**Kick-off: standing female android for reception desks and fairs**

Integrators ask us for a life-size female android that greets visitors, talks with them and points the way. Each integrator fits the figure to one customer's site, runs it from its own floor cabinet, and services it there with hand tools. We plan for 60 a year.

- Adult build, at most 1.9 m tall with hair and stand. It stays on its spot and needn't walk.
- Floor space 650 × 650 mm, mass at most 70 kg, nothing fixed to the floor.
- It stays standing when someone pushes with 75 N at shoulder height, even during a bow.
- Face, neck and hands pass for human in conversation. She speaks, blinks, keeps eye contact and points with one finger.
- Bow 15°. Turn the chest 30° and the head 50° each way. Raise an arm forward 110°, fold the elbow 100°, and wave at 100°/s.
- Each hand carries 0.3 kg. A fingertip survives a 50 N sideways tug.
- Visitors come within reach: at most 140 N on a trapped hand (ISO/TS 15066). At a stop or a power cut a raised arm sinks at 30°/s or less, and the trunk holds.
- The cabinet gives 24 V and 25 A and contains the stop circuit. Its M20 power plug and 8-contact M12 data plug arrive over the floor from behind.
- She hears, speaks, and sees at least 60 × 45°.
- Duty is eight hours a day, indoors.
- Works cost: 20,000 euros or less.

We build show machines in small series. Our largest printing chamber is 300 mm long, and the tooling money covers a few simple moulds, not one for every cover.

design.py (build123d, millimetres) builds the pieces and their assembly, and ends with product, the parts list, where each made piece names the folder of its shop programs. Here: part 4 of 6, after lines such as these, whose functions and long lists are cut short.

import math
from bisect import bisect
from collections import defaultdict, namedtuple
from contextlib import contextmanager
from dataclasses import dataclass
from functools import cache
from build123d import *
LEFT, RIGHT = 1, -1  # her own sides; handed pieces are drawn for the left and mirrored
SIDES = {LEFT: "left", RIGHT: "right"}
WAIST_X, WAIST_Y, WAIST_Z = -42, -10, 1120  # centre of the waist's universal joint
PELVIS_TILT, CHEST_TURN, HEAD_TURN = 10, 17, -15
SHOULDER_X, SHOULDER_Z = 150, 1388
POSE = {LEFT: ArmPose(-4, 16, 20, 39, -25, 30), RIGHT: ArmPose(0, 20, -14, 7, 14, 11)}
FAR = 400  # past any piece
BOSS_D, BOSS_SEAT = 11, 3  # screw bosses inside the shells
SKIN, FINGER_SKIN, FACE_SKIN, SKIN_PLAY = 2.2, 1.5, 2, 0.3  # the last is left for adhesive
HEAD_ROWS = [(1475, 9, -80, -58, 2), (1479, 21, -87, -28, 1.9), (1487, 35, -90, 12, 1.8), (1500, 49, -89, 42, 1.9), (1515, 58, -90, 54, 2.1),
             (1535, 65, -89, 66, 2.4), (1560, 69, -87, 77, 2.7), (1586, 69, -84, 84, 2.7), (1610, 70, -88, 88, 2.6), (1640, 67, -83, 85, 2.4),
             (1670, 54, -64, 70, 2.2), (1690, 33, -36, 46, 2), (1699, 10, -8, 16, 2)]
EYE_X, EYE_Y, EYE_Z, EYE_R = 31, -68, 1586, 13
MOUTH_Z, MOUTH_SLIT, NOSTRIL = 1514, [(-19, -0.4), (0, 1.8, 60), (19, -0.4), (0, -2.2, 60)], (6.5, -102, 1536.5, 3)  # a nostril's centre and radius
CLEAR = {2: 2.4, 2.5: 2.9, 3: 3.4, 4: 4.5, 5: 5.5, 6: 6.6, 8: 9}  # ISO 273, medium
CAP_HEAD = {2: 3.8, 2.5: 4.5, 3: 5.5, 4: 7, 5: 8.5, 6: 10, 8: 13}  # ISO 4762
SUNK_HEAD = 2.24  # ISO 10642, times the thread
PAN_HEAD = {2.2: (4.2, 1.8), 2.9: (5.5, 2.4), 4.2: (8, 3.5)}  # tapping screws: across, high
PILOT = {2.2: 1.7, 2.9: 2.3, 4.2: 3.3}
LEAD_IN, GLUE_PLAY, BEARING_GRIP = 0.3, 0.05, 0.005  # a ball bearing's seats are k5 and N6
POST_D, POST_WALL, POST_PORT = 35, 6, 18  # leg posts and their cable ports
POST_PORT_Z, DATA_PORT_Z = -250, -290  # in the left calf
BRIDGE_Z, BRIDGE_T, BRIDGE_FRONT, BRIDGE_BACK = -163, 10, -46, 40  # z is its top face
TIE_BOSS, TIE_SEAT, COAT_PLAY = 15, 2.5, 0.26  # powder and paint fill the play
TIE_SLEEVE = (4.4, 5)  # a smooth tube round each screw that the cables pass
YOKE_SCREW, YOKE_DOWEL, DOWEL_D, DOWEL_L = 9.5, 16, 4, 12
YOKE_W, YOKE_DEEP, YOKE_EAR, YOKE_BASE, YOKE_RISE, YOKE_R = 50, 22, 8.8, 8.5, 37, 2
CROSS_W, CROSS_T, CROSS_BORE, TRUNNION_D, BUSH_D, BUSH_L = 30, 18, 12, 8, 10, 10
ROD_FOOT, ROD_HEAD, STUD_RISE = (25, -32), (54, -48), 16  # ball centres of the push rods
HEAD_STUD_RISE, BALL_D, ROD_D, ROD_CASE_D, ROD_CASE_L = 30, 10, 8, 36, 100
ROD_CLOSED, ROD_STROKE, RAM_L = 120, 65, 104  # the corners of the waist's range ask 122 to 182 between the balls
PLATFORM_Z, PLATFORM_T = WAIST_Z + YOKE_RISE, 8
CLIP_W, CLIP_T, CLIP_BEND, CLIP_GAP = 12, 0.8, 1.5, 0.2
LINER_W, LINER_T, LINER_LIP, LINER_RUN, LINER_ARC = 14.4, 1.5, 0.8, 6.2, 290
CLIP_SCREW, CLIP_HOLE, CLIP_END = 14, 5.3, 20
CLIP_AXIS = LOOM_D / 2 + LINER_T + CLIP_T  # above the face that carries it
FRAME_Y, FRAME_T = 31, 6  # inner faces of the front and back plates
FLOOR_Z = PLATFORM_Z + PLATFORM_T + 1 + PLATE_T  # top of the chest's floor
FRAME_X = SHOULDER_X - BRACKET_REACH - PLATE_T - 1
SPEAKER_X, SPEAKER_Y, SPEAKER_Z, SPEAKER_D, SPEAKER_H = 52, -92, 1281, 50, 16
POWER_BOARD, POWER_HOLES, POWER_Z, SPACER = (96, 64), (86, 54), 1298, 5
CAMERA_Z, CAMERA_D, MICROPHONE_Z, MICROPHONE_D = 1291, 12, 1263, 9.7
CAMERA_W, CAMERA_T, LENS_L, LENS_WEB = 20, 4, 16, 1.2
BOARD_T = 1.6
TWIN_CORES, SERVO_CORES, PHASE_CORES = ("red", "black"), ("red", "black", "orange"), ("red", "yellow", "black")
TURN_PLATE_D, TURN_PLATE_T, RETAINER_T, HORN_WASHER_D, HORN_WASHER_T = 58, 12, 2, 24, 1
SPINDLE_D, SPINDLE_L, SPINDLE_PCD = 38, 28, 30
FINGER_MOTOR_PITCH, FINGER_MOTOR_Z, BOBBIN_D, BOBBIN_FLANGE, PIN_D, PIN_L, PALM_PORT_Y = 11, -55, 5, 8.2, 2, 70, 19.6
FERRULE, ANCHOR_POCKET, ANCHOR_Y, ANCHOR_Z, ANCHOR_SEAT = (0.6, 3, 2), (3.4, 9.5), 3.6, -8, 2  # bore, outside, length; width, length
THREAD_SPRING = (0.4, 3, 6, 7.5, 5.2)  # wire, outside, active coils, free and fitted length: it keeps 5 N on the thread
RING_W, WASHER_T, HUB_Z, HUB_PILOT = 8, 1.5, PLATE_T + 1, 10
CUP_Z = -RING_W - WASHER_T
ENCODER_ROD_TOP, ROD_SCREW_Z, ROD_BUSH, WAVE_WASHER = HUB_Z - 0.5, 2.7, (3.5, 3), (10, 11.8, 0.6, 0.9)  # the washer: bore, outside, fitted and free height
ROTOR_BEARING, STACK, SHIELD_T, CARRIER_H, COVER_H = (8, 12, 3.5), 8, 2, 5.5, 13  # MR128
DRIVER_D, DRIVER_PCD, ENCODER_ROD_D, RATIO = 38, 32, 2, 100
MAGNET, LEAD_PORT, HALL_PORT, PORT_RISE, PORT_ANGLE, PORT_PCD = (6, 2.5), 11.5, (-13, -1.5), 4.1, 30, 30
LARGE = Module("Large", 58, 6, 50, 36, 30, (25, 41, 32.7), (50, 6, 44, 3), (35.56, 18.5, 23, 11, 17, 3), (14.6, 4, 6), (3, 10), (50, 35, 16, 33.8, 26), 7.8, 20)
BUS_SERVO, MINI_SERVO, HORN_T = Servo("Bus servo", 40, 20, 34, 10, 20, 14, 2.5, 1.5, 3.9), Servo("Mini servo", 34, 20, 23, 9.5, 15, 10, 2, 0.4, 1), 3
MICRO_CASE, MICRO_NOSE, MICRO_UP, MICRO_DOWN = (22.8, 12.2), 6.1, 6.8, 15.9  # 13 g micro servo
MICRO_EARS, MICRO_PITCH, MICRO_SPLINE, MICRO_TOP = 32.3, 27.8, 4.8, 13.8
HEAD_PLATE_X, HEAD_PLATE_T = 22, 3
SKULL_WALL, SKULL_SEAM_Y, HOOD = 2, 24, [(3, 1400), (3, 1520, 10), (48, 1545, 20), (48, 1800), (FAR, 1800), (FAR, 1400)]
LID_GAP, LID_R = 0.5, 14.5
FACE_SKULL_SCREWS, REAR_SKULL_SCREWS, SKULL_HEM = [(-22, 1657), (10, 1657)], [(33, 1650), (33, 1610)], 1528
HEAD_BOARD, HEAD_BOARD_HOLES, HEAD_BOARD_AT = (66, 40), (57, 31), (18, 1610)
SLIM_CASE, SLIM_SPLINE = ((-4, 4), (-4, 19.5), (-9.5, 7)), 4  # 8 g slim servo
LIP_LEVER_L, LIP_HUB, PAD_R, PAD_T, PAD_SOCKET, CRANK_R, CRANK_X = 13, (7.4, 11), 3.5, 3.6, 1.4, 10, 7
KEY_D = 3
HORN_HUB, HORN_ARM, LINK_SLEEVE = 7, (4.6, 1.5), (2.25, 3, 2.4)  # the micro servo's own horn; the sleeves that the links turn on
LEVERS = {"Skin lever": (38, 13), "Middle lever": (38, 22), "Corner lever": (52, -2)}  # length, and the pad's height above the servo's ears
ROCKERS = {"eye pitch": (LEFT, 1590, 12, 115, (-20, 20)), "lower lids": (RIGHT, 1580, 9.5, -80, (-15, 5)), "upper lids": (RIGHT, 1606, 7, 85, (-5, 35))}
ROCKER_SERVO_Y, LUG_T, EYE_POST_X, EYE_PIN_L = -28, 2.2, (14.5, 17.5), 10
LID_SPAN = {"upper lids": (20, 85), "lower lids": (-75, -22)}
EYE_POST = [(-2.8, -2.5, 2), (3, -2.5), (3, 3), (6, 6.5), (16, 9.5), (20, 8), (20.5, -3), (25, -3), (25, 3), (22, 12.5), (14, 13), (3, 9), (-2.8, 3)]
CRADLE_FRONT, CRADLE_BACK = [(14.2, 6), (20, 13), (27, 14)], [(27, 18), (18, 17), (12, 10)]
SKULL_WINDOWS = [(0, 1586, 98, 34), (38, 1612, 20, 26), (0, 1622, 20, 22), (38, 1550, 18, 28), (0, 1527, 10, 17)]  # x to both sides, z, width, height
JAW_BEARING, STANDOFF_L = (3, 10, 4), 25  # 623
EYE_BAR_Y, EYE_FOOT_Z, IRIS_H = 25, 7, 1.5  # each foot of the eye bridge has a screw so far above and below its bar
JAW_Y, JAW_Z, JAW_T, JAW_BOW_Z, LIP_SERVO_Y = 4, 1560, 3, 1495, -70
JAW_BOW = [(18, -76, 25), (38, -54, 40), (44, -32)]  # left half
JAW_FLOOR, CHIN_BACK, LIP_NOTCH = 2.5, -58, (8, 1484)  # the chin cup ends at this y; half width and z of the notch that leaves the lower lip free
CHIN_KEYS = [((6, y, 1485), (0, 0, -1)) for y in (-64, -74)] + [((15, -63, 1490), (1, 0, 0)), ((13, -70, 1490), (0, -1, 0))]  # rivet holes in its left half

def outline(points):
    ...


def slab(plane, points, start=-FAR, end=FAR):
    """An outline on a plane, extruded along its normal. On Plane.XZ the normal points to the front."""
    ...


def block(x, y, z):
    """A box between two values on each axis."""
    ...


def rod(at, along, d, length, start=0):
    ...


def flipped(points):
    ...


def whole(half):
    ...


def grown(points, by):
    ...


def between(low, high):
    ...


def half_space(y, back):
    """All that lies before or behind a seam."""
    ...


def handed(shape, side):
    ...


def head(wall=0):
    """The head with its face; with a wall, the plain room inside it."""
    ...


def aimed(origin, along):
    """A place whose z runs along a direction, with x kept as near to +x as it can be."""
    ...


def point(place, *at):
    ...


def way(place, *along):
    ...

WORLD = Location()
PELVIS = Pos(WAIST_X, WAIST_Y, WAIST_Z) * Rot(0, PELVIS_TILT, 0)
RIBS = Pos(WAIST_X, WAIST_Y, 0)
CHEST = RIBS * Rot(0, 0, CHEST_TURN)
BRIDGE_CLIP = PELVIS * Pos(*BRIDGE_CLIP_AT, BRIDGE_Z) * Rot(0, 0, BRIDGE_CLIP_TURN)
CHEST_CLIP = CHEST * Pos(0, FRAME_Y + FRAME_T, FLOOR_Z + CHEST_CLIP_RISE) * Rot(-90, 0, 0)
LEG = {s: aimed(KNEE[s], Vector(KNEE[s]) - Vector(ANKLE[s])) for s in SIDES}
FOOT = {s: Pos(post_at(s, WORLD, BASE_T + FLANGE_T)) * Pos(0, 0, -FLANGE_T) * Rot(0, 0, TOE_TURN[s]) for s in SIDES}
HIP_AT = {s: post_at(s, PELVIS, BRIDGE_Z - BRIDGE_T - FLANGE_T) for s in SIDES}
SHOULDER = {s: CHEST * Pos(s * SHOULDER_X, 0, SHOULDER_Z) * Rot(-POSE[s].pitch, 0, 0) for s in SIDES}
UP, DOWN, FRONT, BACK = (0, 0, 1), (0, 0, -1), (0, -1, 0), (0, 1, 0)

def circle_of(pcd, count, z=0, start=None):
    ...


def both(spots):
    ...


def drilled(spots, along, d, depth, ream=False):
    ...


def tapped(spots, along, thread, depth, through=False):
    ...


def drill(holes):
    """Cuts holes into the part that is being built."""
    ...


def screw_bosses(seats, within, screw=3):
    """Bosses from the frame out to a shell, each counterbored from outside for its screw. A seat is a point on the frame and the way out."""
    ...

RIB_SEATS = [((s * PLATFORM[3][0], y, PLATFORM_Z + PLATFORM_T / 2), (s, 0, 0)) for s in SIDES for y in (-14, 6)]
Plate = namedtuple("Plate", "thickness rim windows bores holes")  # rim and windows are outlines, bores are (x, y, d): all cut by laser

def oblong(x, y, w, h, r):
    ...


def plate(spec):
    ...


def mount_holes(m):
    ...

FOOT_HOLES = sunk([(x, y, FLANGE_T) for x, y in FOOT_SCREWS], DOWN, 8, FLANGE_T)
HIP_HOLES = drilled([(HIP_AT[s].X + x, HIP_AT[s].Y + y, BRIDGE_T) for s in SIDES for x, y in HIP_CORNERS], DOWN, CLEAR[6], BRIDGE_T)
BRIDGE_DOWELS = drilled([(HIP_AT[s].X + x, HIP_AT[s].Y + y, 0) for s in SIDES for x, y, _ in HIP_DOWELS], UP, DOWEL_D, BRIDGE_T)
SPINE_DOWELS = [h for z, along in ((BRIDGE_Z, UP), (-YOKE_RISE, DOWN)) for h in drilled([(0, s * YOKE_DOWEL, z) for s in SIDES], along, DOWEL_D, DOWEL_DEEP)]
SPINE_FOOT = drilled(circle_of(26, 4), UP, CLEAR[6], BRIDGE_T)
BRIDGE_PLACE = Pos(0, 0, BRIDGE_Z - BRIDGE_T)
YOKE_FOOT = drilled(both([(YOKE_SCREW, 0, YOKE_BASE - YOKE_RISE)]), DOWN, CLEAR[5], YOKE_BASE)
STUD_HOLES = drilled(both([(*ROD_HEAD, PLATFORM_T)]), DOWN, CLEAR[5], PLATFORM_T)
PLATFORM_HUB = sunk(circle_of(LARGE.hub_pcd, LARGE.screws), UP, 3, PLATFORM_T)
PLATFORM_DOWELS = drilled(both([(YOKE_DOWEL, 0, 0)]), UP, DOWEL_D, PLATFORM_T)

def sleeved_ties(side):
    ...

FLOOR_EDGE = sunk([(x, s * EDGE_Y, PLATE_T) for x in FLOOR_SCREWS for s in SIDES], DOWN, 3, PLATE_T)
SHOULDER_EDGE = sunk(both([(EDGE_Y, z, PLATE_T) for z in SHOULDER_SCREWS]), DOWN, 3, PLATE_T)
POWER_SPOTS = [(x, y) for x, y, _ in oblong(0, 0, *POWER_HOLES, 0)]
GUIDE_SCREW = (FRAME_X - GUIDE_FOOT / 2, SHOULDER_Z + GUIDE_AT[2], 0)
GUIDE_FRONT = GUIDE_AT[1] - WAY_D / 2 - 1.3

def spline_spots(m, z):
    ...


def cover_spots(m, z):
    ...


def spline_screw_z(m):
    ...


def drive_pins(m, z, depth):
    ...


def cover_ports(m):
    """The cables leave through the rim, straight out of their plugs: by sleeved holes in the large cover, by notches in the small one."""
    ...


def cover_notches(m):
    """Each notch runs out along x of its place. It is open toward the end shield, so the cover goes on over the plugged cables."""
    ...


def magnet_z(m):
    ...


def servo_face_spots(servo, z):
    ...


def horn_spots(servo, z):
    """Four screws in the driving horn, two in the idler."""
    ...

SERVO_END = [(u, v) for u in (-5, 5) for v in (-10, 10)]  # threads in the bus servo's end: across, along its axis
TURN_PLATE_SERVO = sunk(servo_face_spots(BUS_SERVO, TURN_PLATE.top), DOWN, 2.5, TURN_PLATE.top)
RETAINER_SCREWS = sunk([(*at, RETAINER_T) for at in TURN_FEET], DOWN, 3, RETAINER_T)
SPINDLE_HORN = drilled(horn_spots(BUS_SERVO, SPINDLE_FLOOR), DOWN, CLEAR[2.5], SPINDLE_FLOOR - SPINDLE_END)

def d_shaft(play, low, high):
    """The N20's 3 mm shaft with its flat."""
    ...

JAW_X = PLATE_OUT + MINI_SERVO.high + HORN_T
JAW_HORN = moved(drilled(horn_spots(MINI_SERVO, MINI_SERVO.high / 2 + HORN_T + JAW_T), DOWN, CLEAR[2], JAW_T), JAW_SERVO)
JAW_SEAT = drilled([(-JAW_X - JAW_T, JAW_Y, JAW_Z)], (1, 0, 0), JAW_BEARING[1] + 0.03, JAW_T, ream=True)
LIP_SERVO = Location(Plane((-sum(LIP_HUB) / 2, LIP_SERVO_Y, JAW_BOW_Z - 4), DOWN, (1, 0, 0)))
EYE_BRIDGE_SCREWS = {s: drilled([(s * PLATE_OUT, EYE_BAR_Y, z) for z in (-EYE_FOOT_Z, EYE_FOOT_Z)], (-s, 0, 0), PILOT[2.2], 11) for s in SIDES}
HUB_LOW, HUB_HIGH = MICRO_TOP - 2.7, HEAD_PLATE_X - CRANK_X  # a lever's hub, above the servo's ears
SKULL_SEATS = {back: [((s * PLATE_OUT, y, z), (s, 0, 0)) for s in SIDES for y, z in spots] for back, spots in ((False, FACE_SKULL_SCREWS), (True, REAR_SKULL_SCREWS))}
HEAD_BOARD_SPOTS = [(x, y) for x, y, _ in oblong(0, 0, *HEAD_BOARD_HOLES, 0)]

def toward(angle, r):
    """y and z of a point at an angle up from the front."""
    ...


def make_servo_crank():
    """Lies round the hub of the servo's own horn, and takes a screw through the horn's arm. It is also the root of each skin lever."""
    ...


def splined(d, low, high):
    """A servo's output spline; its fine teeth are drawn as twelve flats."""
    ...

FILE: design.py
def make_skin_lever(name):
    """The bar is cranked to bring its pad to the middle of the face, or in to the corner of the mouth."""
    (length, pad), root, start, low = LEVERS[name], make_servo_crank(), CRANK_R + HORN_ARM[0] / 2 + 0.3, HUB_LOW
    inner, outer = pad - PAD_T / 2, pad + PAD_T / 2
    neck = {"Skin lever": [(length - 8, low), (length, inner), (length, outer), (length - 8, HUB_HIGH)],
            "Middle lever": [(length - 12, low), (length - 4, inner), (length, inner), (length, outer), (length - 6, outer), (length - 14, HUB_HIGH)],
            "Corner lever": [(start + 1, low), (start + 2.5, low + 2.3), (length - 21, low + 2.3), (length - 8, inner), (length, inner), (length, outer), (length - 6, outer),
                             (length - 19.5, HUB_HIGH + 1.6), (start + 1.6, HUB_HIGH + 1.6)]}[name]
    with BuildPart() as lever:
        add(root)
        add(slab(Plane.XZ, [(CRANK_R + 1.4, low), *neck, (start, HUB_HIGH), (start, HUB_HIGH - HORN_ARM[1]), (CRANK_R + 1.4, HUB_HIGH - HORN_ARM[1])], -2, 2))
        add(rod((length, 0, inner), UP, 2 * PAD_R, PAD_T))
        add(rod((length, 0, pad), UP, KEY_D, PAD_T, -PAD_T), mode=Mode.SUBTRACT)
    return lever.part


def make_lip_lever():
    low, high = LIP_HUB
    with BuildPart() as lever:
        with BuildSketch(Plane.XY.offset(low)):
            Circle(SLIM_SPLINE / 2 + 1.6)
            with Locations((LIP_LEVER_L / 2, 0)):
                Rectangle(LIP_LEVER_L, 4)
            with Locations((LIP_LEVER_L, 0)):
                Circle(PAD_R)
                Circle(KEY_D / 2, mode=Mode.SUBTRACT)
            Circle(CLEAR[2] / 2, mode=Mode.SUBTRACT)
        extrude(amount=high - low)
        add(splined(SLIM_SPLINE + GLUE_PLAY, low, high - 1), mode=Mode.SUBTRACT)  # epoxy fills the spline's teeth
    return lever.part


def link_length(name):
    return math.hypot(ROCKER_SERVO_Y - EYE_Y, ROCKERS[name][1] - EYE_Z)


def link_eyes(name):
    return drilled([(0, 0, 0), (link_length(name), 0, 0)], UP, LINK_SLEEVE[1] + 0.03, 2, ream=True)


def make_rocker_link(name):
    with BuildPart() as link:
        with BuildSketch():
            with Locations((link_length(name) / 2, 0)):
                SlotCenterToCenter(link_length(name), 5.4)
        extrude(amount=2)
        drill(link_eyes(name))
    return link.part


def spoke(angle, r, x0, x1, half=2.7):
    """A flat arm from a pivot out to r, between two values of x."""
    return Rot(-angle, 0, 0) * slab(Plane.YZ, [(3, -half, 2.5), (3, half, 2.5), (-r, half, 2.5), (-r, -half, 2.5)], min(x0, x1), max(x0, x1))


def rocker_lugs(name, angle):
    """Adds a rocker's two lugs on the eyes' pin, and its crank."""
    side, _, x, crank, _ = ROCKERS[name]
    tip = (side * CRANK_X, *toward(crank, CRANK_R))
    add([spoke(angle, 9.8, s * x, s * (x + LUG_T)) for s in SIDES])
    add([spoke(crank, CRANK_R + 1, side * x, side * (x + LUG_T)), rod(tip, (side, 0, 0), 5.6, max(x + LUG_T - CRANK_X, 4.7))])
    add([rod((-20, 0, 0), (1, 0, 0), PIN_D + 0.2, 40), rod(tip, (side, 0, 0), PILOT[2.2], 6)], mode=Mode.SUBTRACT)


def make_eyelids(name):
    start, end = LID_SPAN[name]
    angle = math.copysign(45, start)
    wedge = [(0, 0), toward(start, 30), toward(end, 30)]
    with BuildPart() as lids:
        for s in SIDES:
            add(Pos(s * EYE_X, 0, 0) * (Solid.make_sphere(LID_R) & slab(Plane.YZ, wedge, -EYE_R, EYE_R)))
        add(rod((-22, *toward(angle, 8)), (1, 0, 0), 3, 44))
        add([Pos(s * EYE_X, 0, 0) * Solid.make_sphere(EYE_R + LID_GAP) for s in SIDES], mode=Mode.SUBTRACT)
        rocker_lugs(name, angle)
    return lids.part


def make_eye_cradle():
    (_, half), (_, tail), (low, high) = SLIM_CASE
    with BuildPart() as cradle:
        add(slab(Plane.XY, [*flipped(CRADLE_FRONT), *CRADLE_FRONT, *CRADLE_BACK, *flipped(CRADLE_BACK)], -2, 2))
        for s in SIDES:
            add(Pos(s * EYE_X, 0, 0) * block((-half - 1.5, half + 1.5), (13, tail + 1.5), (low - 1.5, high - 3)))
            add(Pos(s * EYE_X, 0, 0) * block((-half - 0.05, half + 0.05), (0, tail), (low, high)), mode=Mode.SUBTRACT)
        rocker_lugs("eye pitch", 180)
    return cradle.part


def make_eye_bridge():
    with BuildPart() as bridge:
        add(block((-HEAD_PLATE_X, HEAD_PLATE_X), (EYE_BAR_Y - 3, EYE_BAR_Y + 3), (-3.5, 3.5)))
        add([slab(Plane.YZ, oblong(EYE_BAR_Y, 0, 6, 2 * EYE_FOOT_Z + 7, 2), *sorted(s * x for x in (EYE_POST_X[0], HEAD_PLATE_X))) for s in SIDES])
        add([slab(Plane.YZ, EYE_POST, *sorted(s * x for x in EYE_POST_X)) for s in SIDES])
        add(rod((-20, 0, 0), (1, 0, 0), PIN_D + GLUE_PLAY, 40), mode=Mode.SUBTRACT)
        drill(EYE_BRIDGE_SCREWS[LEFT] + EYE_BRIDGE_SCREWS[RIGHT])
    return bridge.part


def make_eyeball():
    with BuildPart() as eye:
        Sphere(EYE_R, rotation=(0, 0, 90))
        add(Rot(0, 0, 90) * Solid.make_sphere(EYE_R - 1.4) & block((-20, 20), (-9, 20), (-20, 7.4)), mode=Mode.SUBTRACT)
        add(block((-20, 20), (IRIS_H - EYE_R, 3), (-8.7, 20)), mode=Mode.INTERSECT)
        add(splined(SLIM_SPLINE + GLUE_PLAY, 7, 10), mode=Mode.SUBTRACT)
    return eye.part


def chin_cup():
    """Fills the skin's chin, which is bonded to it and so opens the mouth with the jaw. It houses the lower lip's servo."""
    (low, high), (nose, _), across = SLIM_CASE
    with BuildPart() as cup:
        add(head(FACE_SKIN) & block((-FAR, FAR), (-FAR, CHIN_BACK), (HEAD_ROWS[0][0], JAW_BOW_Z + JAW_FLOOR)))
        add(head(FACE_SKIN + SKULL_WALL) & between(HEAD_ROWS[0][0], JAW_BOW_Z), mode=Mode.SUBTRACT)
        add(LIP_SERVO * block((low, high + 0.1), (nose - 0.1, FAR), (across[0] - 0.1, across[1])), mode=Mode.SUBTRACT)
        add(slab(Plane.XZ, whole([(*LIP_NOTCH, 4), (LIP_NOTCH[0], MOUTH_Z)]), -JAW_BOW[0][1]), mode=Mode.SUBTRACT)
        add([handed(rod(at, out, KEY_D, 20), s) for at, out in CHIN_KEYS for s in SIDES], mode=Mode.SUBTRACT)
    return cup.part


def make_jaw():
    chin = chin_cup()
    bow, heel = whole(JAW_BOW[::-1]), Vector(JAW_BOW[-1][0] - 5, JAW_BOW[-1][1] - 4, JAW_BOW_Z + 5)
    with BuildPart() as jaw:
        add(slab(Plane.XY, bow, JAW_BOW_Z, JAW_BOW_Z + 9))
        add(slab(Plane.XY, grown(bow, -1), JAW_BOW_Z + 8, MOUTH_Z - 2.5) & half_space(-62, False))  # lower teeth
        add(slab(Plane.XY, grown(bow, -5), JAW_BOW_Z + JAW_FLOOR, MOUTH_Z), mode=Mode.SUBTRACT)
        add(slab(Plane.XY, whole([(38, -20), (36, -40), (22, -52, 10)]), JAW_BOW_Z - 1, MOUTH_Z), mode=Mode.SUBTRACT)
        add(chin)
        add(block((-2.2, 2.2), (-FAR, 0), (JAW_BOW_Z - 1, JAW_BOW_Z + 9.5)), mode=Mode.SUBTRACT)  # the lower lip's lever swings here
        for s in SIDES:
            knee, foot = Vector(s * (JAW_X + JAW_T / 2), JAW_Y - 10, JAW_Z - 14), Vector(s * heel.X, heel.Y, heel.Z)
            add([rod((s * JAW_X, JAW_Y, JAW_Z), (s, 0, 0), 17, JAW_T), rod(knee, foot - knee, 7, (foot - knee).length, -2)])
            add(Pos(0, JAW_Y, JAW_Z) * spoke(-54, 20, s * JAW_X, s * (JAW_X + JAW_T), 4.5))
        add([slab(Plane.XZ, [(s * 31, JAW_BOW_Z - 1), (s * 47, JAW_BOW_Z - 1), (s * 47, JAW_BOW_Z + 9)]) for s in SIDES], mode=Mode.SUBTRACT)  # follows the jaw line
        drill(JAW_HORN + JAW_SEAT)
    return jaw.part


def make_skull(back):
    with BuildPart() as skull:
        add(head(FACE_SKIN))
        add(head(FACE_SKIN + SKULL_WALL), mode=Mode.SUBTRACT)
        add(half_space(SKULL_SEAM_Y, back) & between(SKULL_HEM if back else MOUTH_Z - 0.5, 2000), mode=Mode.INTERSECT)
        if not back:  # what hangs lowest is the upper teeth; the windows are for eyes and levers
            add([block((s * 18, s * 90), (-FAR, FAR), (1400, SKULL_HEM + 14)) for s in SIDES], mode=Mode.SUBTRACT)
            add([slab(Plane.XZ, oblong(*window, 3), 30) for window in dict.fromkeys(both(SKULL_WINDOWS))], mode=Mode.SUBTRACT)
        screw_bosses(SKULL_SEATS[back], head(FACE_SKIN + 1))
    return skull.part


# ================================================================ circuit boards, bare
def board(rim, spots, screw):
    return plate(Plate(BOARD_T, rim, [], [], drilled([(*p[:2], 0) for p in spots], UP, screw + 0.2, BOARD_T)))


def make_driver_board():
    return board(Circle(DRIVER_D / 2).face(), circle_of(DRIVER_PCD, 2), 2)


def make_hand_board():
    return board(Circle(DRIVER_D / 2).face(), circle_of(SPINDLE_PCD, 2, start=0), 3)


def make_power_board():
    return board(oblong(0, 0, *POWER_BOARD, 3), POWER_SPOTS, 3)


def make_head_board():
    return board(oblong(0, 0, *HEAD_BOARD, 3), HEAD_BOARD_SPOTS, 3)


# ================================================================ bought parts
def revolved(*profile):
    with BuildPart() as piece:
        with BuildSketch(Plane.XZ):
            add(Face(outline(list(profile))))
        revolve(axis=Axis.Z)
    return piece.part


def ring(bore, outside, low, high):
    return revolved((bore / 2, low), (outside / 2, low), (outside / 2, high), (bore / 2, high))


def hexagon(flats, low, high):
    return slab(Plane.XY, [p[:2] for p in circle_of(flats / math.cos(math.pi / 6), 6)], low, high)


def make_screw(kind, d, length):
    r = d / 2
    if kind == "Tapping":
        across, top = PAN_HEAD[d]
        screw = revolved((0, -length), (0.1 * d, -length), (r, 0.8 * d - length), (r, 0), (across / 2, 0), (across / 2, 0.55 * top), (across / 3, top), (0, top))
        return screw - [block((-a, a), (-b, b), (top / 2, top)) for a, b in ((r, d / 8), (d / 8, r))]
    if kind == "Set":
        return revolved((0, -length), (0.75 * r, -length), (r, 0.25 * r - length), (r, 0), (0, 0)) - hexagon(0.48 * d, -0.39 * length, 0)
    top = d if kind == "Cap" else 0
    head = [(r, 0), (CAP_HEAD[d] / 2, 0), (CAP_HEAD[d] / 2, top)] if kind == "Cap" else [(r, r - SUNK_HEAD * r), (SUNK_HEAD * r, 0)]
    return revolved((0, -length), (r, -length), *head, (0, top)) - hexagon((0.8 if top else 0.63) * d, top - 0.5 * d, top)


def make_lock_nut():
    return hexagon(8, 0, 7) & revolved((2.5, 0), (4, 0), (4.7, 0.5), (4.7, 4.2), (4, 4.7), (3.75, 4.7), (3.2, 6.2), (2.5, 6.2))


def make_dowel_pin(d, length):
    r = d / 2
    return revolved((0, 0), (r - 0.2, 0), (r, 0.2), (r, length - 0.2), (r - 0.2, length), (0, length))


def make_spring_pin(d, length):
    r, z = d / 2 + 0.01, length / 2
    return revolved((0.6 * r, -z), (r - 0.2, -z), (r, 0.5 - z), (r, z - 0.5), (r - 0.2, z), (0.6 * r, z)) - block((0, d), (-0.05, 0.05), (-length, length))


def make_spacer():
    return ring(3.2, 6, 0, SPACER)


def make_tie_sleeve():
    return ring(*TIE_SLEEVE, 0.5 - POST_D / 2, POST_D / 2 - 0.5)


def make_standoff():
    return hexagon(5.5, 0, STANDOFF_L) - rod((0, 0, 0), UP, 3, STANDOFF_L)


def make_ball_bearing(size, inner):
    bore, outside, width = size
    parting = bore + 0.32 * (outside - bore)
    return ring(bore, parting, 0, width) if inner else revolved(
        (parting / 2 + 0.05, 0.3), (outside / 2 - 0.16 * (outside - bore), 0.3), (outside / 2 - 0.16 * (outside - bore), 0), (outside / 2, 0), (outside / 2, width),
        (outside / 2 - 0.16 * (outside - bore), width), (outside / 2 - 0.16 * (outside - bore), width - 0.3), (parting / 2 + 0.05, width - 0.3))


def make_roller_ring(m, inner):
    """The row of crossed rollers is drawn as a ridge on the inner ring, in the outer ring's V. The outer ring carries a lip seal on each side."""
    (bore, outside, p), c, h = (d / 2 for d in m.ring), -RING_W / 2, 2.1
    if inner:
        return revolved((bore, -RING_W), (p - 0.25, -RING_W), (p - 0.25, c - h), (p, c - h), (p + h, c), (p, c + h), (p - 0.25, c + h), (p - 0.25, 0), (bore, 0))
    upper = [(outside, 0), (p + 0.25, 0), (p + 0.25, -0.2), (p - 0.2, -0.2), (p - 0.2, -0.8), (p + 0.25, -0.8), (p + 0.25, c + h)]
    return revolved(*upper, (p + 0.25 + h, c), *[(r, -RING_W - z) for r, z in reversed(upper)])


def make_circular_spline(m):
    return ring(1.002 * m.cup[0], m.spline[0], m.web, m.seat) - [rod(at, UP, CLEAR[m.spline[3]], 10) for at in spline_spots(m, m.web)]


def cup_floor(m):
    return CUP_Z - 0.084 * m.cup[0]


def make_flexspline(m):
    r, t, boss, bore = 0.4965 * m.cup[0], 0.012 * m.cup[0], m.cup[2] / 2, m.cup[3] / 2
    cup = revolved((bore, CUP_Z), (boss, CUP_Z), (boss, CUP_Z - t / 2), (r - 4 * t, CUP_Z - t / 2), (r, CUP_Z - 4 * t), (r, m.web), (r - 1.5 * t, m.web),
                   (r - 1.5 * t, CUP_Z - 4.5 * t), (r - 4.5 * t, CUP_Z - 1.5 * t), (boss, CUP_Z - 1.5 * t), (boss, cup_floor(m)), (bore, cup_floor(m)))
    return cup - [rod(at, DOWN, CLEAR[m.cup[5]], 4) for at in circle_of(m.cup[4], 6, CUP_Z, 0)] - [rod(h.at, DOWN, h.d, h.depth) for h in drive_pins(m, CUP_Z, 4)]


def wave_thread(m):
    hub, _, bore = m.wave
    return tapped([(0, hub / 2, m.dog)], FRONT, 2, (hub - bore) / 2 + 0.3, True)


def make_wave_generator(m):
    hub, high, bore = m.wave
    with BuildPart() as cam:
        add(revolved((bore / 2, m.seat), (0.475 * m.cup[0], m.seat), (0.475 * m.cup[0], m.web + 0.3), (hub / 2, m.web + 0.3), (hub / 2, m.web - high), (bore / 2, m.web - high)))
        drill(wave_thread(m))
    return cam.part


def make_stator(m):
    outside, bore, coil, low = m.motor[0] / 2, m.motor[1] / 2, (m.motor[2] - STACK) / 2, m.stack - STACK
    return revolved((bore, low), (bore + 1.3, low), (bore + 1.3, low - coil, 1), (outside - 1.5, low - coil, 1), (outside - 1.5, low), (outside, low), (outside, m.stack),
                    (outside - 1.5, m.stack), (outside - 1.5, m.stack + coil, 1), (bore + 1.3, m.stack + coil, 1), (bore + 1.3, m.stack), (bore, m.stack))


def make_rotor(m):
    return ring(m.motor[4], m.motor[3], m.stack - STACK - 2, m.stack + 2)


def make_wave_washer():
    bore, outside, fitted, free = WAVE_WASHER
    crests = [(x * outside, (fitted - free) / 2 + (free - 0.15) * (k % 2)) for k, x in enumerate((-0.51, -0.33, 0, 0.33, 0.51))]
    return ring(bore, outside, -1, 2) & slab(Plane.XZ, crests + [(x, z + 0.15) for x, z in reversed(crests)])


def make_rod_bush():
    return ring(ENCODER_ROD_D + 0.06, ROD_BUSH[0] + 0.06, 0, ROD_BUSH[1])


def make_encoder_magnet():
    return ring(ENCODER_ROD_D + 0.05, MAGNET[0], 0, MAGNET[1])


def servo_case_holes(servo):
    ends = tapped([(servo.nose - servo.long, u, v) for u, v in SERVO_END], (1, 0, 0), servo.screw, 5, True) if servo == BUS_SERVO else []
    return ends + [h for s in SIDES for h in tapped(servo_face_spots(servo, s * servo.high / 2), (0, 0, -s), servo.screw, 5, True)]


def servo_horn_holes(servo):
    return [h for s in SIDES for h in tapped(horn_spots(servo, s * (servo.high / 2 + HORN_T)), (0, 0, -s), servo.screw, 4.5, True)]


def servo_shaft(servo, gap):
    r, z = servo.horn / 2 + gap, servo.high / 2 - 2.5 - gap
    return revolved((0, -z - 5.5 - gap), (r, -z - 5.5 - gap), (r, -z), (3 + gap, -z), (3 + gap, z), (r, z), (r, z + 5.5 + gap), (0, z + 5.5 + gap))


def make_servo_case(servo):
    shaft = servo_shaft(servo, 0.05)
    with BuildPart() as case:
        add(slab(Plane.XY, oblong(servo.nose - servo.long / 2, 0, servo.long, servo.wide, 2), -servo.high / 2, servo.high / 2))
        add(shaft, mode=Mode.SUBTRACT)
        drill(servo_case_holes(servo))
    return case.part


def make_servo_output(servo):
    shaft = servo_shaft(servo, 0)
    with BuildPart() as output:
        add(shaft)
        drill(servo_horn_holes(servo))
    return output.part


MICRO_EAR_HOLES = drilled([(MICRO_NOSE - MICRO_CASE[0] / 2 + s * MICRO_PITCH / 2, 0, 2.5) for s in SIDES], DOWN, 2.2, 2.5)


def make_micro_servo_case():
    middle = MICRO_NOSE - MICRO_CASE[0] / 2
    with BuildPart() as case:
        add(slab(Plane.XY, oblong(middle, 0, *MICRO_CASE, 0.6), -MICRO_DOWN, MICRO_UP))
        add([slab(Plane.XY, oblong(middle, 0, MICRO_EARS, MICRO_CASE[1], 1), 0, 2.5), rod((0, 0, MICRO_UP), UP, 11.6, 4), rod((-6.6, 0, MICRO_UP), UP, 5.6, 4)])
        drill(MICRO_EAR_HOLES + drilled([(0, 0, MICRO_UP + 4)], DOWN, MICRO_SPLINE + 0.1, 4))
    return case.part


def make_micro_servo_output():
    return rod((0, 0, MICRO_UP), UP, MICRO_SPLINE, 4.2) + splined(MICRO_SPLINE - 0.02, MICRO_UP + 4, MICRO_TOP) - rod((0, 0, MICRO_TOP), DOWN, 2, 4.5)


def make_servo_horn():
    wide, thick = HORN_ARM
    arm = slab(Plane.XY, oblong(CRANK_R / 2, 0, CRANK_R + wide, wide, wide / 2), HUB_HIGH - thick, HUB_HIGH)
    return arm + rod((0, 0, 0), UP, HORN_HUB, HUB_HIGH, HUB_LOW) - [splined(MICRO_SPLINE, HUB_LOW, MICRO_TOP), *(rod((x, 0, 0), UP, 2.25, 20) for x in (0, CRANK_R))]


def make_link_sleeve():
    bore, outside, length = LINK_SLEEVE
    return ring(bore, outside - 0.03, 0, length)


def make_slim_servo_case():
    return block(*SLIM_CASE) - rod((0, 0, 3), UP, SLIM_SPLINE + 0.1, 5)


def make_slim_servo_output():
    return rod((0, 0, 3), UP, SLIM_SPLINE, 4.2) + splined(SLIM_SPLINE - 0.02, 7, 10)


def make_finger_motor():
    can = rod((0, 0, -9), DOWN, 12, 15) & block((-6, 6), (-5, 5), (-24, 0))
    return block((-6, 6), (-5, 5), (-9, 0)) + [can, rod((0, 0, -24), DOWN, 7.6, 2), block((-6, 6), (-5, 5), (-27, -26))] - rod((0, 0, 0), DOWN, 3.06, 6)


def make_finger_motor_shaft():
    return d_shaft(0, -6, 10)


def make_thread_spring():
    wire, outside, _, _, fitted = THREAD_SPRING
    return ring(outside - 2 * wire, outside, 0, fitted)


def make_ferrule():
    bore, outside, length = FERRULE
    return ring(bore, outside, 0, length)


def make_trunnion_screw():
    r = TRUNNION_D / 2 - 0.02
    return revolved((0, -BUSH_L - 11), (3, -BUSH_L - 11), (3, -BUSH_L), (r, -BUSH_L), (r, 0.1), (6.5, 0.1), (6.5, 5.5), (0, 5.5)) - hexagon(4, 2, 5.5)


def make_flanged_bush():
    return revolved((TRUNNION_D / 2, 0), (7.5, 0), (7.5, 1), (BUSH_D / 2 + 0.03, 1), (BUSH_D / 2 + 0.03, 7.5), (TRUNNION_D / 2, 7.5))


def ball_socket():
    """The socket of an axial ball joint; its mouth looks down."""
    return rod((0, 0, -2), UP, 14, 11) - Solid.make_sphere(BALL_D / 2 + 0.04)

def make_push_rod_case():
    """The motor is hollow and lies round the lead screw, so it has the whole length of the case."""
    r, bore, floor = ROD_CASE_D / 2, ROD_D / 2 + 0.04, ROD_CLOSED - RAM_L
    return ball_socket() + revolved((0, 8), (6, 8), (r, 18), (r, ROD_CASE_L - 12), (7, ROD_CASE_L), (7, ROD_CASE_L + 10), (bore, ROD_CASE_L + 10), (bore, floor), (0, floor))


def make_push_rod_ram():
    return ball_socket() + rod((0, 0, 0), UP, ROD_D, RAM_L, 8)


def make_ball_stud(rise, thread):
    """The ball's centre is the origin; the stud's shoulder lies below it by rise."""
    return Solid.make_sphere(BALL_D / 2) + rod((0, 0, 0), DOWN, 5, rise + thread) + hexagon(8, -rise, -11)


def make_speaker():
    r = SPEAKER_D / 2
    return revolved((0, -2), (7, -3), (r - 4, -0.5), (r - 3, 0), (r, 0), (r, -2), (r - 2.5, -2), (r - 10, -8), (14, -8), (14, -SPEAKER_H), (0, -SPEAKER_H))


def make_camera():
    return Pos(0, 0, -CAMERA_T / 2) * Box(CAMERA_W, CAMERA_W, CAMERA_T) + rod((0, 0, 0), UP, CAMERA_D, LENS_L)


def make_microphone():
    return rod((0, 0, 0), DOWN, MICROPHONE_D, 4.5)


def make_iris():
    return Solid.make_sphere(EYE_R) & between(EYE_R - IRIS_H, FAR)


def make_cable_sleeve(bore, hole, length):
    """A rubber lining that is squeezed into a cable's hole."""
    return ring(bore, hole + 0.3, 0.5 - length, 0.5)


def make_clip_band():
    """The loom runs along y, and the lower leg lies on z = 0."""
    r, bend, upper = CLIP_AXIS - CLIP_T / 2, CLIP_BEND + CLIP_T / 2, 1.5 * CLIP_T + CLIP_GAP
    fall = math.degrees(math.asin((CLIP_AXIS - upper - bend) / (r + bend)))
    heel = (r + bend) * math.cos(math.radians(fall))
    with BuildPart() as band:
        with BuildLine(Plane.XZ) as path:
            Line((CLIP_END, CLIP_T / 2), (0, CLIP_T / 2))
            CenterArc((0, CLIP_AXIS), r, -90, -270 - fall)
            CenterArc((heel, upper + bend), bend, 180 - fall, 90 + fall)
            Line((heel, upper), (CLIP_END, upper))
        with BuildSketch(Plane((CLIP_END, 0, CLIP_T / 2), BACK, (-1, 0, 0))):
            Rectangle(CLIP_W, CLIP_T)
        sweep(path=path.line)
        with Locations((CLIP_SCREW, 0)):
            Hole(CLIP_HOLE / 2)
        fillet(band.edges().filter_by(Axis.Z).group_by(Axis.X)[-1], 0.4 * CLIP_W)
    return band.part


def make_clip_liner():
    """A rubber channel whose lips grip the band's edges. The screw presses them flat on the face below."""
    with BuildPart() as liner:
        with BuildSketch(Plane.YZ) as channel:
            with Locations((0, (CLIP_T + LINER_T - LINER_LIP) / 2)):
                Rectangle(LINER_W, CLIP_T + LINER_T + LINER_LIP)
            with Locations((0, CLIP_T / 2)):
                Rectangle(CLIP_W + 0.1, CLIP_T + 0.1, mode=Mode.SUBTRACT)
            Rectangle(CLIP_W - 4, LINER_LIP, align=(Align.CENTER, Align.MAX), mode=Mode.SUBTRACT)
        extrude(amount=LINER_RUN)
        revolve(channel.sketch, axis=Axis((0, 0, CLIP_AXIS), BACK), revolution_arc=LINER_ARC)
        split(bisect_by=Plane.XY)
    return liner.part


def make_socket(d):
    r = d / 2
    return revolved((0, -8.5), (r, -8.5), (r, -2.5), (r + 2, -2.5), (r + 2, 0), (r, 0), (r, 13), (r - 1.5, 13), (r - 1.5, 1), (0, 1))


def make_socket_nut(d):
    return hexagon(d + 3, 0, 2) - rod((0, 0, 0), UP, d, 2)


def make_plug(d):
    r = d / 2
    return revolved((0, 1), (r - 1.65, 1), (r - 1.65, 13), (r, 13), (r, 8.5), (r + 1.75, 8.5), (r + 1.75, 17), (r + 0.5, 17), (r + 0.5, 35), (0.7 * r, 38), (0.7 * r, 46), (0, 46))


# ================================================================ putting it together
PLACES, BODIES = defaultdict(list), defaultdict(list)
JOINS, JOINTS, DRIVES, COUPLES, LOOPS, FOLLOWERS, SPRINGS, BENDS, CABLES, ORDER = ([] for _ in range(10))
SCREWS, MODULES, BOARDS = {}, {}, {}
BENCH = [ORDER]  # the steps of the groups that are being built


def facing(frame, at, normal, x=(1, 0, 0)):
    return frame * Location(Plane(at, x, normal))


def copy(piece, place, body):
    PLACES[piece].append(place)
    BODIES[body].append(name := f"{piece}-{len(PLACES[piece])}")
    return name


def step(names, place, come=UP, travel=120):
    """The way in is one direction, or a list of moves from the place outward."""
    moves = {"path": [list(way(place, *move)) for move in come]} if isinstance(come, list) else {"from": list(way(place, *come).normalized()), "travel": travel}
    BENCH[-1].append({"put": names} | (moves if BENCH[-1] else {}))


def put(piece, place, body, come=UP, travel=120, **joins):
    """Adds a copy that comes from the given way in its own coordinates, joined as in glue="Other-1"."""
    name = copy(piece, place, body)
    step([name], place, come, travel)
    JOINS.extend([name, other, how] for how, other in joins.items())
    return name


def put_unit(fixed, moving, place, bodies, come=UP, turned_to=None, travel=120):
    """Adds the two parts of a bought unit."""
    names = [copy(fixed, place, bodies[0]), copy(moving, turned_to or place, bodies[1])]
    step(names, place, come, travel)
    return names


def pull_on(piece, place, body):
    """A silicone skin or an elastic cap is stretched open and closes round its former."""
    BENCH[-1].append({"put": [name := copy(piece, place, body)], "in_place": "opened"})
    return name


@contextmanager
def group(name, place, come=UP, travel=150):
    BENCH.append([])
    yield
    steps = BENCH.pop()
    first = not BENCH[-1]
    BENCH[-1].append({"group": name, "steps": steps})
    BENCH[-1].append({"put": [f"@{name}"]}) if first else step([f"@{name}"], place, come, travel)


def screws(kind, d, length, place, holes, body, deep=2):
    """A screw in the mouth of each hole, which may lie deep in a boss. Those in metal are set with medium threadlocker."""
    piece = f"{kind} screw {'' if kind == 'Tapping' else 'M'}{d}x{length}"
    SCREWS[piece] = kind, d, length
    for along in dict.fromkeys(h.along for h in holes):
        out = tuple(-Vector(along))
        step([copy(piece, place * aimed(h.at, out), body) for h in holes if h.along == along], place, out, length + deep)


def spring_pins(length, place, holes, body, into):
    """A pin driven half way into each hole, to locate the next piece and carry its torque."""
    for h in holes:
        put(f"Spring pin {h.d}x{length}", place * aimed(h.at, -Vector(h.along)), body, travel=length, press=into)


def heads(spots, along):
    return drilled(spots, along, 0, 0)


def seat_screws(seats, place, body, side=LEFT, length=8, deep=2, screw=3):
    flip = lambda v: Vector(side * v[0], v[1], v[2])
    screws("Cap", screw, length, place, [h for at, out in seats for h in heads([flip(at) + flip(out) * BOSS_SEAT], tuple(-flip(out)))], body, deep)


def hinge(name, on, moves, place, axis=UP, span=None, now=0, **more):
    """The span is counted from the joint's own zero, and it stands at now."""
    JOINTS.append({"name": name, "type": "hinge", "on": on, "moves": moves, "at": list(place.position), "axis": list(way(place, *axis)), **more}
                  | ({"range": [span[0] - now, span[1] - now]} if span else {}))


def drive(joint, by, rated, peak, speed, **more):
    DRIVES.append({"joint": joint, "by": by, "rated": rated, "peak": peak, "speed": speed, **more})


def on(body, place, *points, side=LEFT):
    """Points of a cable that a body carries, given in a place on it."""
    return [(body, point(place, side * x, y, z)) for x, y, z in points]


def cable(d, *runs, finish="black rubber"):
    spots = [spot for run in runs for spot in run]
    legs = [(b - a) / (b - a).length ** 2 for (_, a), (_, b) in zip(spots, spots[1:])]
    CABLES.append({"d": d, "finish": finish, "through": [[body, list(p), list((a + b).normalized())] for (body, p), a, b in zip(spots, legs[:1] + legs, legs + legs[-1:])]})


def lead(d, colours, *runs):
    """Two to four coloured cores that lie side by side within a diameter."""
    cable(d, *runs)
    course, across, rings = CABLES.pop()["through"], Vector(1, 2, 3), []
    core = round(d / (1 + 1 / math.sin(math.pi / len(colours))), 1)
    for _, at, along in course:
        across = Vector(along).cross(across).cross(Vector(along)).normalized()
        rings.append([point(facing(WORLD, tuple(at), tuple(along), across), *spot) for spot in circle_of(d - core, len(colours))])
    for k, colour in enumerate(colours):
        CABLES.append({"d": core, "finish": f"{colour} plastic", "through": [[body, list(ring[k]), along] for (body, _, along), ring in zip(course, rings)]})


def bearing(name, place, bodies, come, seat=None, shaft=None):
    outer, inner = put_unit(f"{name} outer ring", f"{name} inner ring", place, bodies, come)
    JOINS.extend([part, other, "press"] for part, other in ((outer, seat), (inner, shaft)) if other)
    return outer, inner


def fit_cover(m, joint, place, case, spare):
    for notch in cover_notches(m):
        put("Cable gland", place * notch, case, (1, 0, 0), 10)
    with group(f"{joint} cover", place, DOWN):
        cover = put(f"{m.name} end cover", place, case)
        for k, h in enumerate(cover_ports(m)):
            put("Blanking plug" if k == spare else "Cable sleeve", place * aimed(h.at, -Vector(h.along)), case, travel=8, press=cover)


def fit_module(m, joint, mount, clocked, output, case, hub_body, speed, spare=None, in_tube=False):
    """Builds a joint module on the bench and sets it against the back of its plate, clocked for its cables. The hub is turned as output is, and a spare port is shut."""
    place, rotor_body, named = mount * Rot(0, 0, clocked), f"{joint} rotor", lambda part: f"{m.name} {part}"
    with group(f"{joint} module", place, DOWN, 12):
        housing = put(named("gear housing"), place, case)
        _, inner = bearing(named("crossed roller"), place, (case, hub_body), UP, seat=housing)
        hub = put(named("output hub"), output, hub_body, press=inner)
        for h in drive_pins(m, cup_floor(m) + m.pin[1] / 2, 0):
            put("Spring pin {}x{}".format(*m.pin), output * Pos(h.at), hub_body, DOWN, press=hub)
        put(named("clamp washer"), output * Pos(0, 0, CUP_Z), hub_body, DOWN)
        cup = put(named("flexspline"), output, hub_body, DOWN)
        screws("Cap", m.cup[5], 4 + 2 * m.cup[5], output, heads(circle_of(m.cup[4], 6, cup_floor(m), 0), UP), hub_body)
        put(named("circular spline"), place, case, DOWN)  # flange sealant on both faces
        with group(f"{joint} motor", place, DOWN):
            barrel = put(named("motor housing"), place, case)
            _, inner = bearing("Rotor bearing", place * Pos(0, 0, m.room), (case, rotor_body), DOWN, seat=barrel)
            shaft = put(named("rotor shaft"), place, rotor_body, DOWN, press=inner)
            put("Rod bush", place * Pos(0, 0, m.tail), rotor_body, DOWN, press=shaft)  # steadies the encoder rod, and shuts the grease out of the driver's room
            wave = put(named("wave generator"), place, rotor_body, glue=shaft)  # retaining compound
            screws("Set", 2, 4, place, heads([(0, m.wave[2] / 2 + 3.3, m.dog)], FRONT), rotor_body, m.od / 2)  # its point drives in a hole of the shaft
            screws("Set", 2.5, 3, place, heads([(0, m.od / 2 - 0.3, m.dog)], FRONT), case)  # keeps the grease in
        screws("Cap", m.spline[3], 16, place, heads(spline_spots(m, spline_screw_z(m)), UP), case)
        stator, rotor = put_unit(named("stator"), named("rotor"), place, (case, rotor_body), DOWN)
        JOINS.append([rotor, shaft, "glue"])
        screws("Set", 2.5, 3, place, heads([(0, m.motor[0] / 2 + 3, m.stack - STACK / 2)], FRONT), case)  # the stator slides out again, and frees the gear's screws
        bearing("Rotor bearing", place * Pos(0, 0, m.tail), (case, rotor_body), DOWN, shaft=shaft)
        put("Wave washer", place * Pos(0, 0, m.back - 1), case, DOWN)
        put(named("end shield"), place, case, DOWN)
        with group(f"{joint} encoder rod", output, DOWN):
            put("Encoder magnet", output * Pos(0, 0, magnet_z(m)), hub_body, DOWN, glue=put(named("encoder rod"), output, hub_body))
        screws("Set", 2, 4, output, heads([(ENCODER_ROD_D / 2 + 4, 0, ROD_SCREW_Z)], (-1, 0, 0)), hub_body, m.hub_d / 2)
        put("Board carrier", facing(place, (0, 0, m.back - SHIELD_T), DOWN), case)
        put("Driver board", facing(place, (0, 0, m.board), DOWN), case)
        screws("Cap", 2, 10, place, heads(circle_of(DRIVER_PCD, 2, m.board - BOARD_T), UP), case)
        if in_tube:
            put("Twist hood", place * Pos(0, 0, m.back - SHIELD_T), case, DOWN)
        else:
            fit_cover(m, joint, place, case, spare)
        screws("Cap", 2, 20, place, heads(cover_spots(m, m.end), UP), case)
    MODULES[joint] = m, case, place, in_tube
    hinge(rotor_body, case, rotor_body, place)
    COUPLES.append({"follows": rotor_body, "drive": joint, "ratio": -RATIO, "between": [wave, cup], "unit": True})
    drive(joint, [stator, rotor], m.rated, m.peak, speed)
    lead(2.2, PHASE_CORES, on(case, place, (m.motor[1] / 2 + 1.3, 0, m.back + 2.2), (LEAD_PORT, 0, m.back), (LEAD_PORT, 0, m.board)))
    cable(1.6, on(case, place, (-m.motor[1] / 2 - 1.3, HALL_PORT[1], m.back + 2.6), (*HALL_PORT, m.back), (*HALL_PORT, m.board)), finish="grey plastic")  # five cores


def tie_screws(heights, place, d=POST_D, length=50):
    screws("Tapping", 4.2, length, place, heads([(0, d / 2 + TIE_SEAT, z) for z in heights], FRONT), "stand")


def fit_stand():
    """Legs and pelvis are pinned and screwed into one frame, which stands on the plate by itself and is screwed down from above."""
    put("Base plate", WORLD, "stand")
    with group("leg frame", WORLD):
        spine = put("Spine", PELVIS, "stand")
        spring_pins(DOWEL_L, PELVIS, SPINE_DOWELS, "stand", spine)
        bridge = put("Pelvis bridge", PELVIS * BRIDGE_PLACE, "stand", DOWN)
        screws("Cap", 6, 20, PELVIS * BRIDGE_PLACE, SPINE_FOOT, "stand")
        fit_yoke(PELVIS * Rot(0, 0, 90), "stand")
        spring_pins(DOWEL_L, PELVIS * BRIDGE_PLACE, BRIDGE_DOWELS, "stand", bridge)
        for s, side in SIDES.items():
            with group(f"{side} leg post", PELVIS, DOWN, 20):
                post = put(f"Leg post {side}", LEG[s], "stand")
                put("Foot flange", FOOT[s], "stand", DOWN, weld=post)  # MIG fillets, in a jig
                put("Hip flange", PELVIS * Pos(HIP_AT[s]), "stand", weld=post)
                for z in sleeved_ties(s):
                    put("Tie sleeve", LEG[s] * aimed((0, 0, z), BACK), "stand", travel=40, glue=post)
        screws("Cap", 6, 16, PELVIS * BRIDGE_PLACE, HIP_HOLES, "stand")
    for s in SIDES:
        screws("Countersunk", 8, 18, FOOT[s], FOOT_HOLES, "stand")
    for z in (POST_PORT_Z, DATA_PORT_Z):
        put("Post sleeve", LEG[LEFT] * aimed((0, POST_D / 2, z), BACK), "stand", travel=12, press="Leg post left-1")
    fit_clip(BRIDGE_CLIP, "stand")


def fit_clip(place, body):
    """It is wrapped round the loom at a mark, and its screw draws it shut."""
    put_unit("Clip band", "Clip liner", place, (body, body), travel=25)
    screws("Cap", 5, 8, place, heads([(CLIP_SCREW, 0, 2 * CLIP_T + CLIP_GAP)], DOWN), body)


def fit_yoke(place, body):
    yoke = put("Waist yoke", place, body)
    screws("Cap", 5, 16, place, YOKE_FOOT, body)
    for s in SIDES:
        put("Flanged bush", place * aimed((s * (YOKE_W / 2 - YOKE_EAR - 1), 0, 0), (s, 0, 0)), body, DOWN, 10, press=yoke)


def fit_waist():
    """A universal joint that two push rods tilt; the yaw module above it turns the chest inside the rib band."""
    centre = RIBS * Pos(0, 0, WAIST_Z)
    trunnions = lambda x, y: [put("Trunnion screw", centre * aimed(Vector(x, y) * s * (CROSS_W / 2 + BUSH_L), (s * x, s * y, 0)), "cross", travel=30) for s in SIDES]
    put("Waist cross", centre, "cross")
    trunnions(0, 1)
    hinge("waist roll", "stand", "cross", centre, BACK, (-10, 10))
    hinge("waist pitch", "cross", "ribs", centre, (1, 0, 0), (-10, 20))
    hinge("waist yaw", "ribs", "chest", CHEST * Pos(0, 0, FLOOR_Z), UP, (-35, 35), CHEST_TURN)
    for (s, side), joint, other in zip(SIDES.items(), ("waist pitch", "waist roll"), ("waist roll", "waist pitch")):
        foot = PELVIS * Pos(s * ROD_FOOT[0], ROD_FOOT[1], BRIDGE_Z + STUD_RISE)
        top = RIBS * Pos(s * ROD_HEAD[0], ROD_HEAD[1], PLATFORM_Z - HEAD_STUD_RISE) * Rot(180, 0, 0)
        along, case, ram = (top.position - foot.position).normalized(), f"{side} push rod", f"{side} ram"
        parts = [copy("Push rod case", aimed(foot.position, along), case), copy("Push rod ram", aimed(top.position, -along), ram),
                 copy("Push rod foot stud", foot, "stand"), copy("Push rod head stud", top, "ribs")]
        step(parts, PELVIS, UP, 12)
        out = (top.position - foot.position).length - ROD_CLOSED
        JOINTS.append({"name": case, "type": "ball", "on": "stand", "moves": case, "at": list(foot.position), "axis": list(along), "range": [-12, 12]})
        JOINTS.append({"name": ram, "type": "slide", "on": case, "moves": ram, "at": list(top.position), "axis": list(along), "range": [-out, ROD_STROKE - out]})
        LOOPS.append({"between": [ram, "ribs"], "at": list(top.position), "axis": list(along), "type": "ball"})
        drive(joint, parts[:2], 28, 55, 30, **{"with": other})
    with group("torso", WORLD):
        fit_chest()
        platform = RIBS * Pos(0, 0, PLATFORM_Z)
        table = put("Waist platform", platform, "ribs", DOWN)
        spring_pins(DOWEL_L, platform, PLATFORM_DOWELS, "ribs", table)
        screws("Countersunk", 3, 12, platform, PLATFORM_HUB, "ribs")
        fit_yoke(centre * Rot(180, 0, 0), "ribs")
        put("Rib band", RIBS, "ribs", DOWN)
        seat_screws(RIB_SEATS, RIBS, "ribs")
    trunnions(1, 0)
    for h in STUD_HOLES:
        put("Lock nut", platform * Pos(h.at), "ribs", travel=12)
    fit_clip(CHEST_CLIP, "chest")


def fit_board(piece, place, spots, body, length=12):
    """A board on nylon spacers; place is on the face that carries it."""
    step([copy("Spacer", place * Pos(*p[:2]), body) for p in spots], place, UP, 10)
    put(piece, place * Pos(0, 0, SPACER), body, travel=10)
    BOARDS[body] = place * Pos(0, 0, SPACER + BOARD_T)
    screws("Cap", 3, length, place, heads([(*p[:2], SPACER + BOARD_T) for p in spots], DOWN), body)


def fit_chest():
    floor = facing(CHEST, (0, 0, FLOOR_Z), DOWN)
    put("Chest floor", floor, "chest")
    fit_module(LARGE, "waist yaw", floor, 120, facing(RIBS, (0, 0, FLOOR_Z), DOWN), "chest", "ribs", 40, spare=0)
    screws("Countersunk", 3, 10, floor, mount_holes(LARGE), "chest")
    put("Chest front plate", facing(CHEST, (0, -FRAME_Y, 0), FRONT), "chest")
    put("Chest back plate", facing(CHEST, (0, FRAME_Y + FRAME_T, 0), FRONT), "chest", DOWN)
    screws("Countersunk", 3, 10, floor, FLOOR_EDGE, "chest")
    for s, side in SIDES.items():
        mount = facing(CHEST, (s * FRAME_X, 0, SHOULDER_Z), (s, 0, 0), (0, s, 0))
        hinge(f"{side} shoulder pitch", "chest", f"{side} shoulder", mount, (0, 0, -s), (-30, 130), POSE[s].pitch)
        with group(f"{side} shoulder drive", mount):
            put("Shoulder plate", mount, "chest")
            fit_module(LARGE, f"{side} shoulder pitch", mount, 180, facing(SHOULDER[s], (s * (FRAME_X - SHOULDER_X), 0, 0), (s, 0, 0), BACK), "chest", f"{side} shoulder", 90)
            screws("Countersunk", 3, 10, mount, mount_holes(LARGE), "chest")
        screws("Countersunk", 3, 10, mount, SHOULDER_EDGE, "chest")
        put("Cable guide", CHEST * Pos(s * SHOULDER_X, 0, GUIDE_SCREW[1]) * Rot(0, 90 - 90 * s, 0), "chest", FRONT, 20)
        screws("Cap", 3, 16, CHEST, heads([(s * GUIDE_SCREW[0], GUIDE_FRONT, GUIDE_SCREW[1])], BACK), "chest")


def fit_turn_drive(joint, place, output, case, turning, speed):
    """A bus servo that turns a spindle in a crossed roller bearing, both rings clamped, so that the servo takes torque only: the forearms' twist and the neck's yaw."""
    below, top = Pos(0, 0, -BUS_SERVO.high / 2), place * Pos(0, 0, TURN_PLATE_T)
    with group(f"{joint} drive", place):
        housing = put("Turn plate", place, case)
        _, inner = bearing("Small crossed roller", top, (case, turning), UP, seat=housing)
        put("Bearing retainer", top, case)
        put("Spindle", output, turning, press=inner)
        put("Horn washer", output * Pos(0, 0, HORN_T), turning, DOWN)
        drive(joint, put_unit("Bus servo case", "Bus servo output", place * below, (case, turning), DOWN, output * below), BUS_SERVO.rated, BUS_SERVO.peak, speed)
        screws("Cap", 2.5, 16, output, SPINDLE_HORN, turning)
        screws("Countersunk", 2.5, 16, place, TURN_PLATE_SERVO, case)
    screws("Countersunk", 3, 20, top, RETAINER_SCREWS, case)
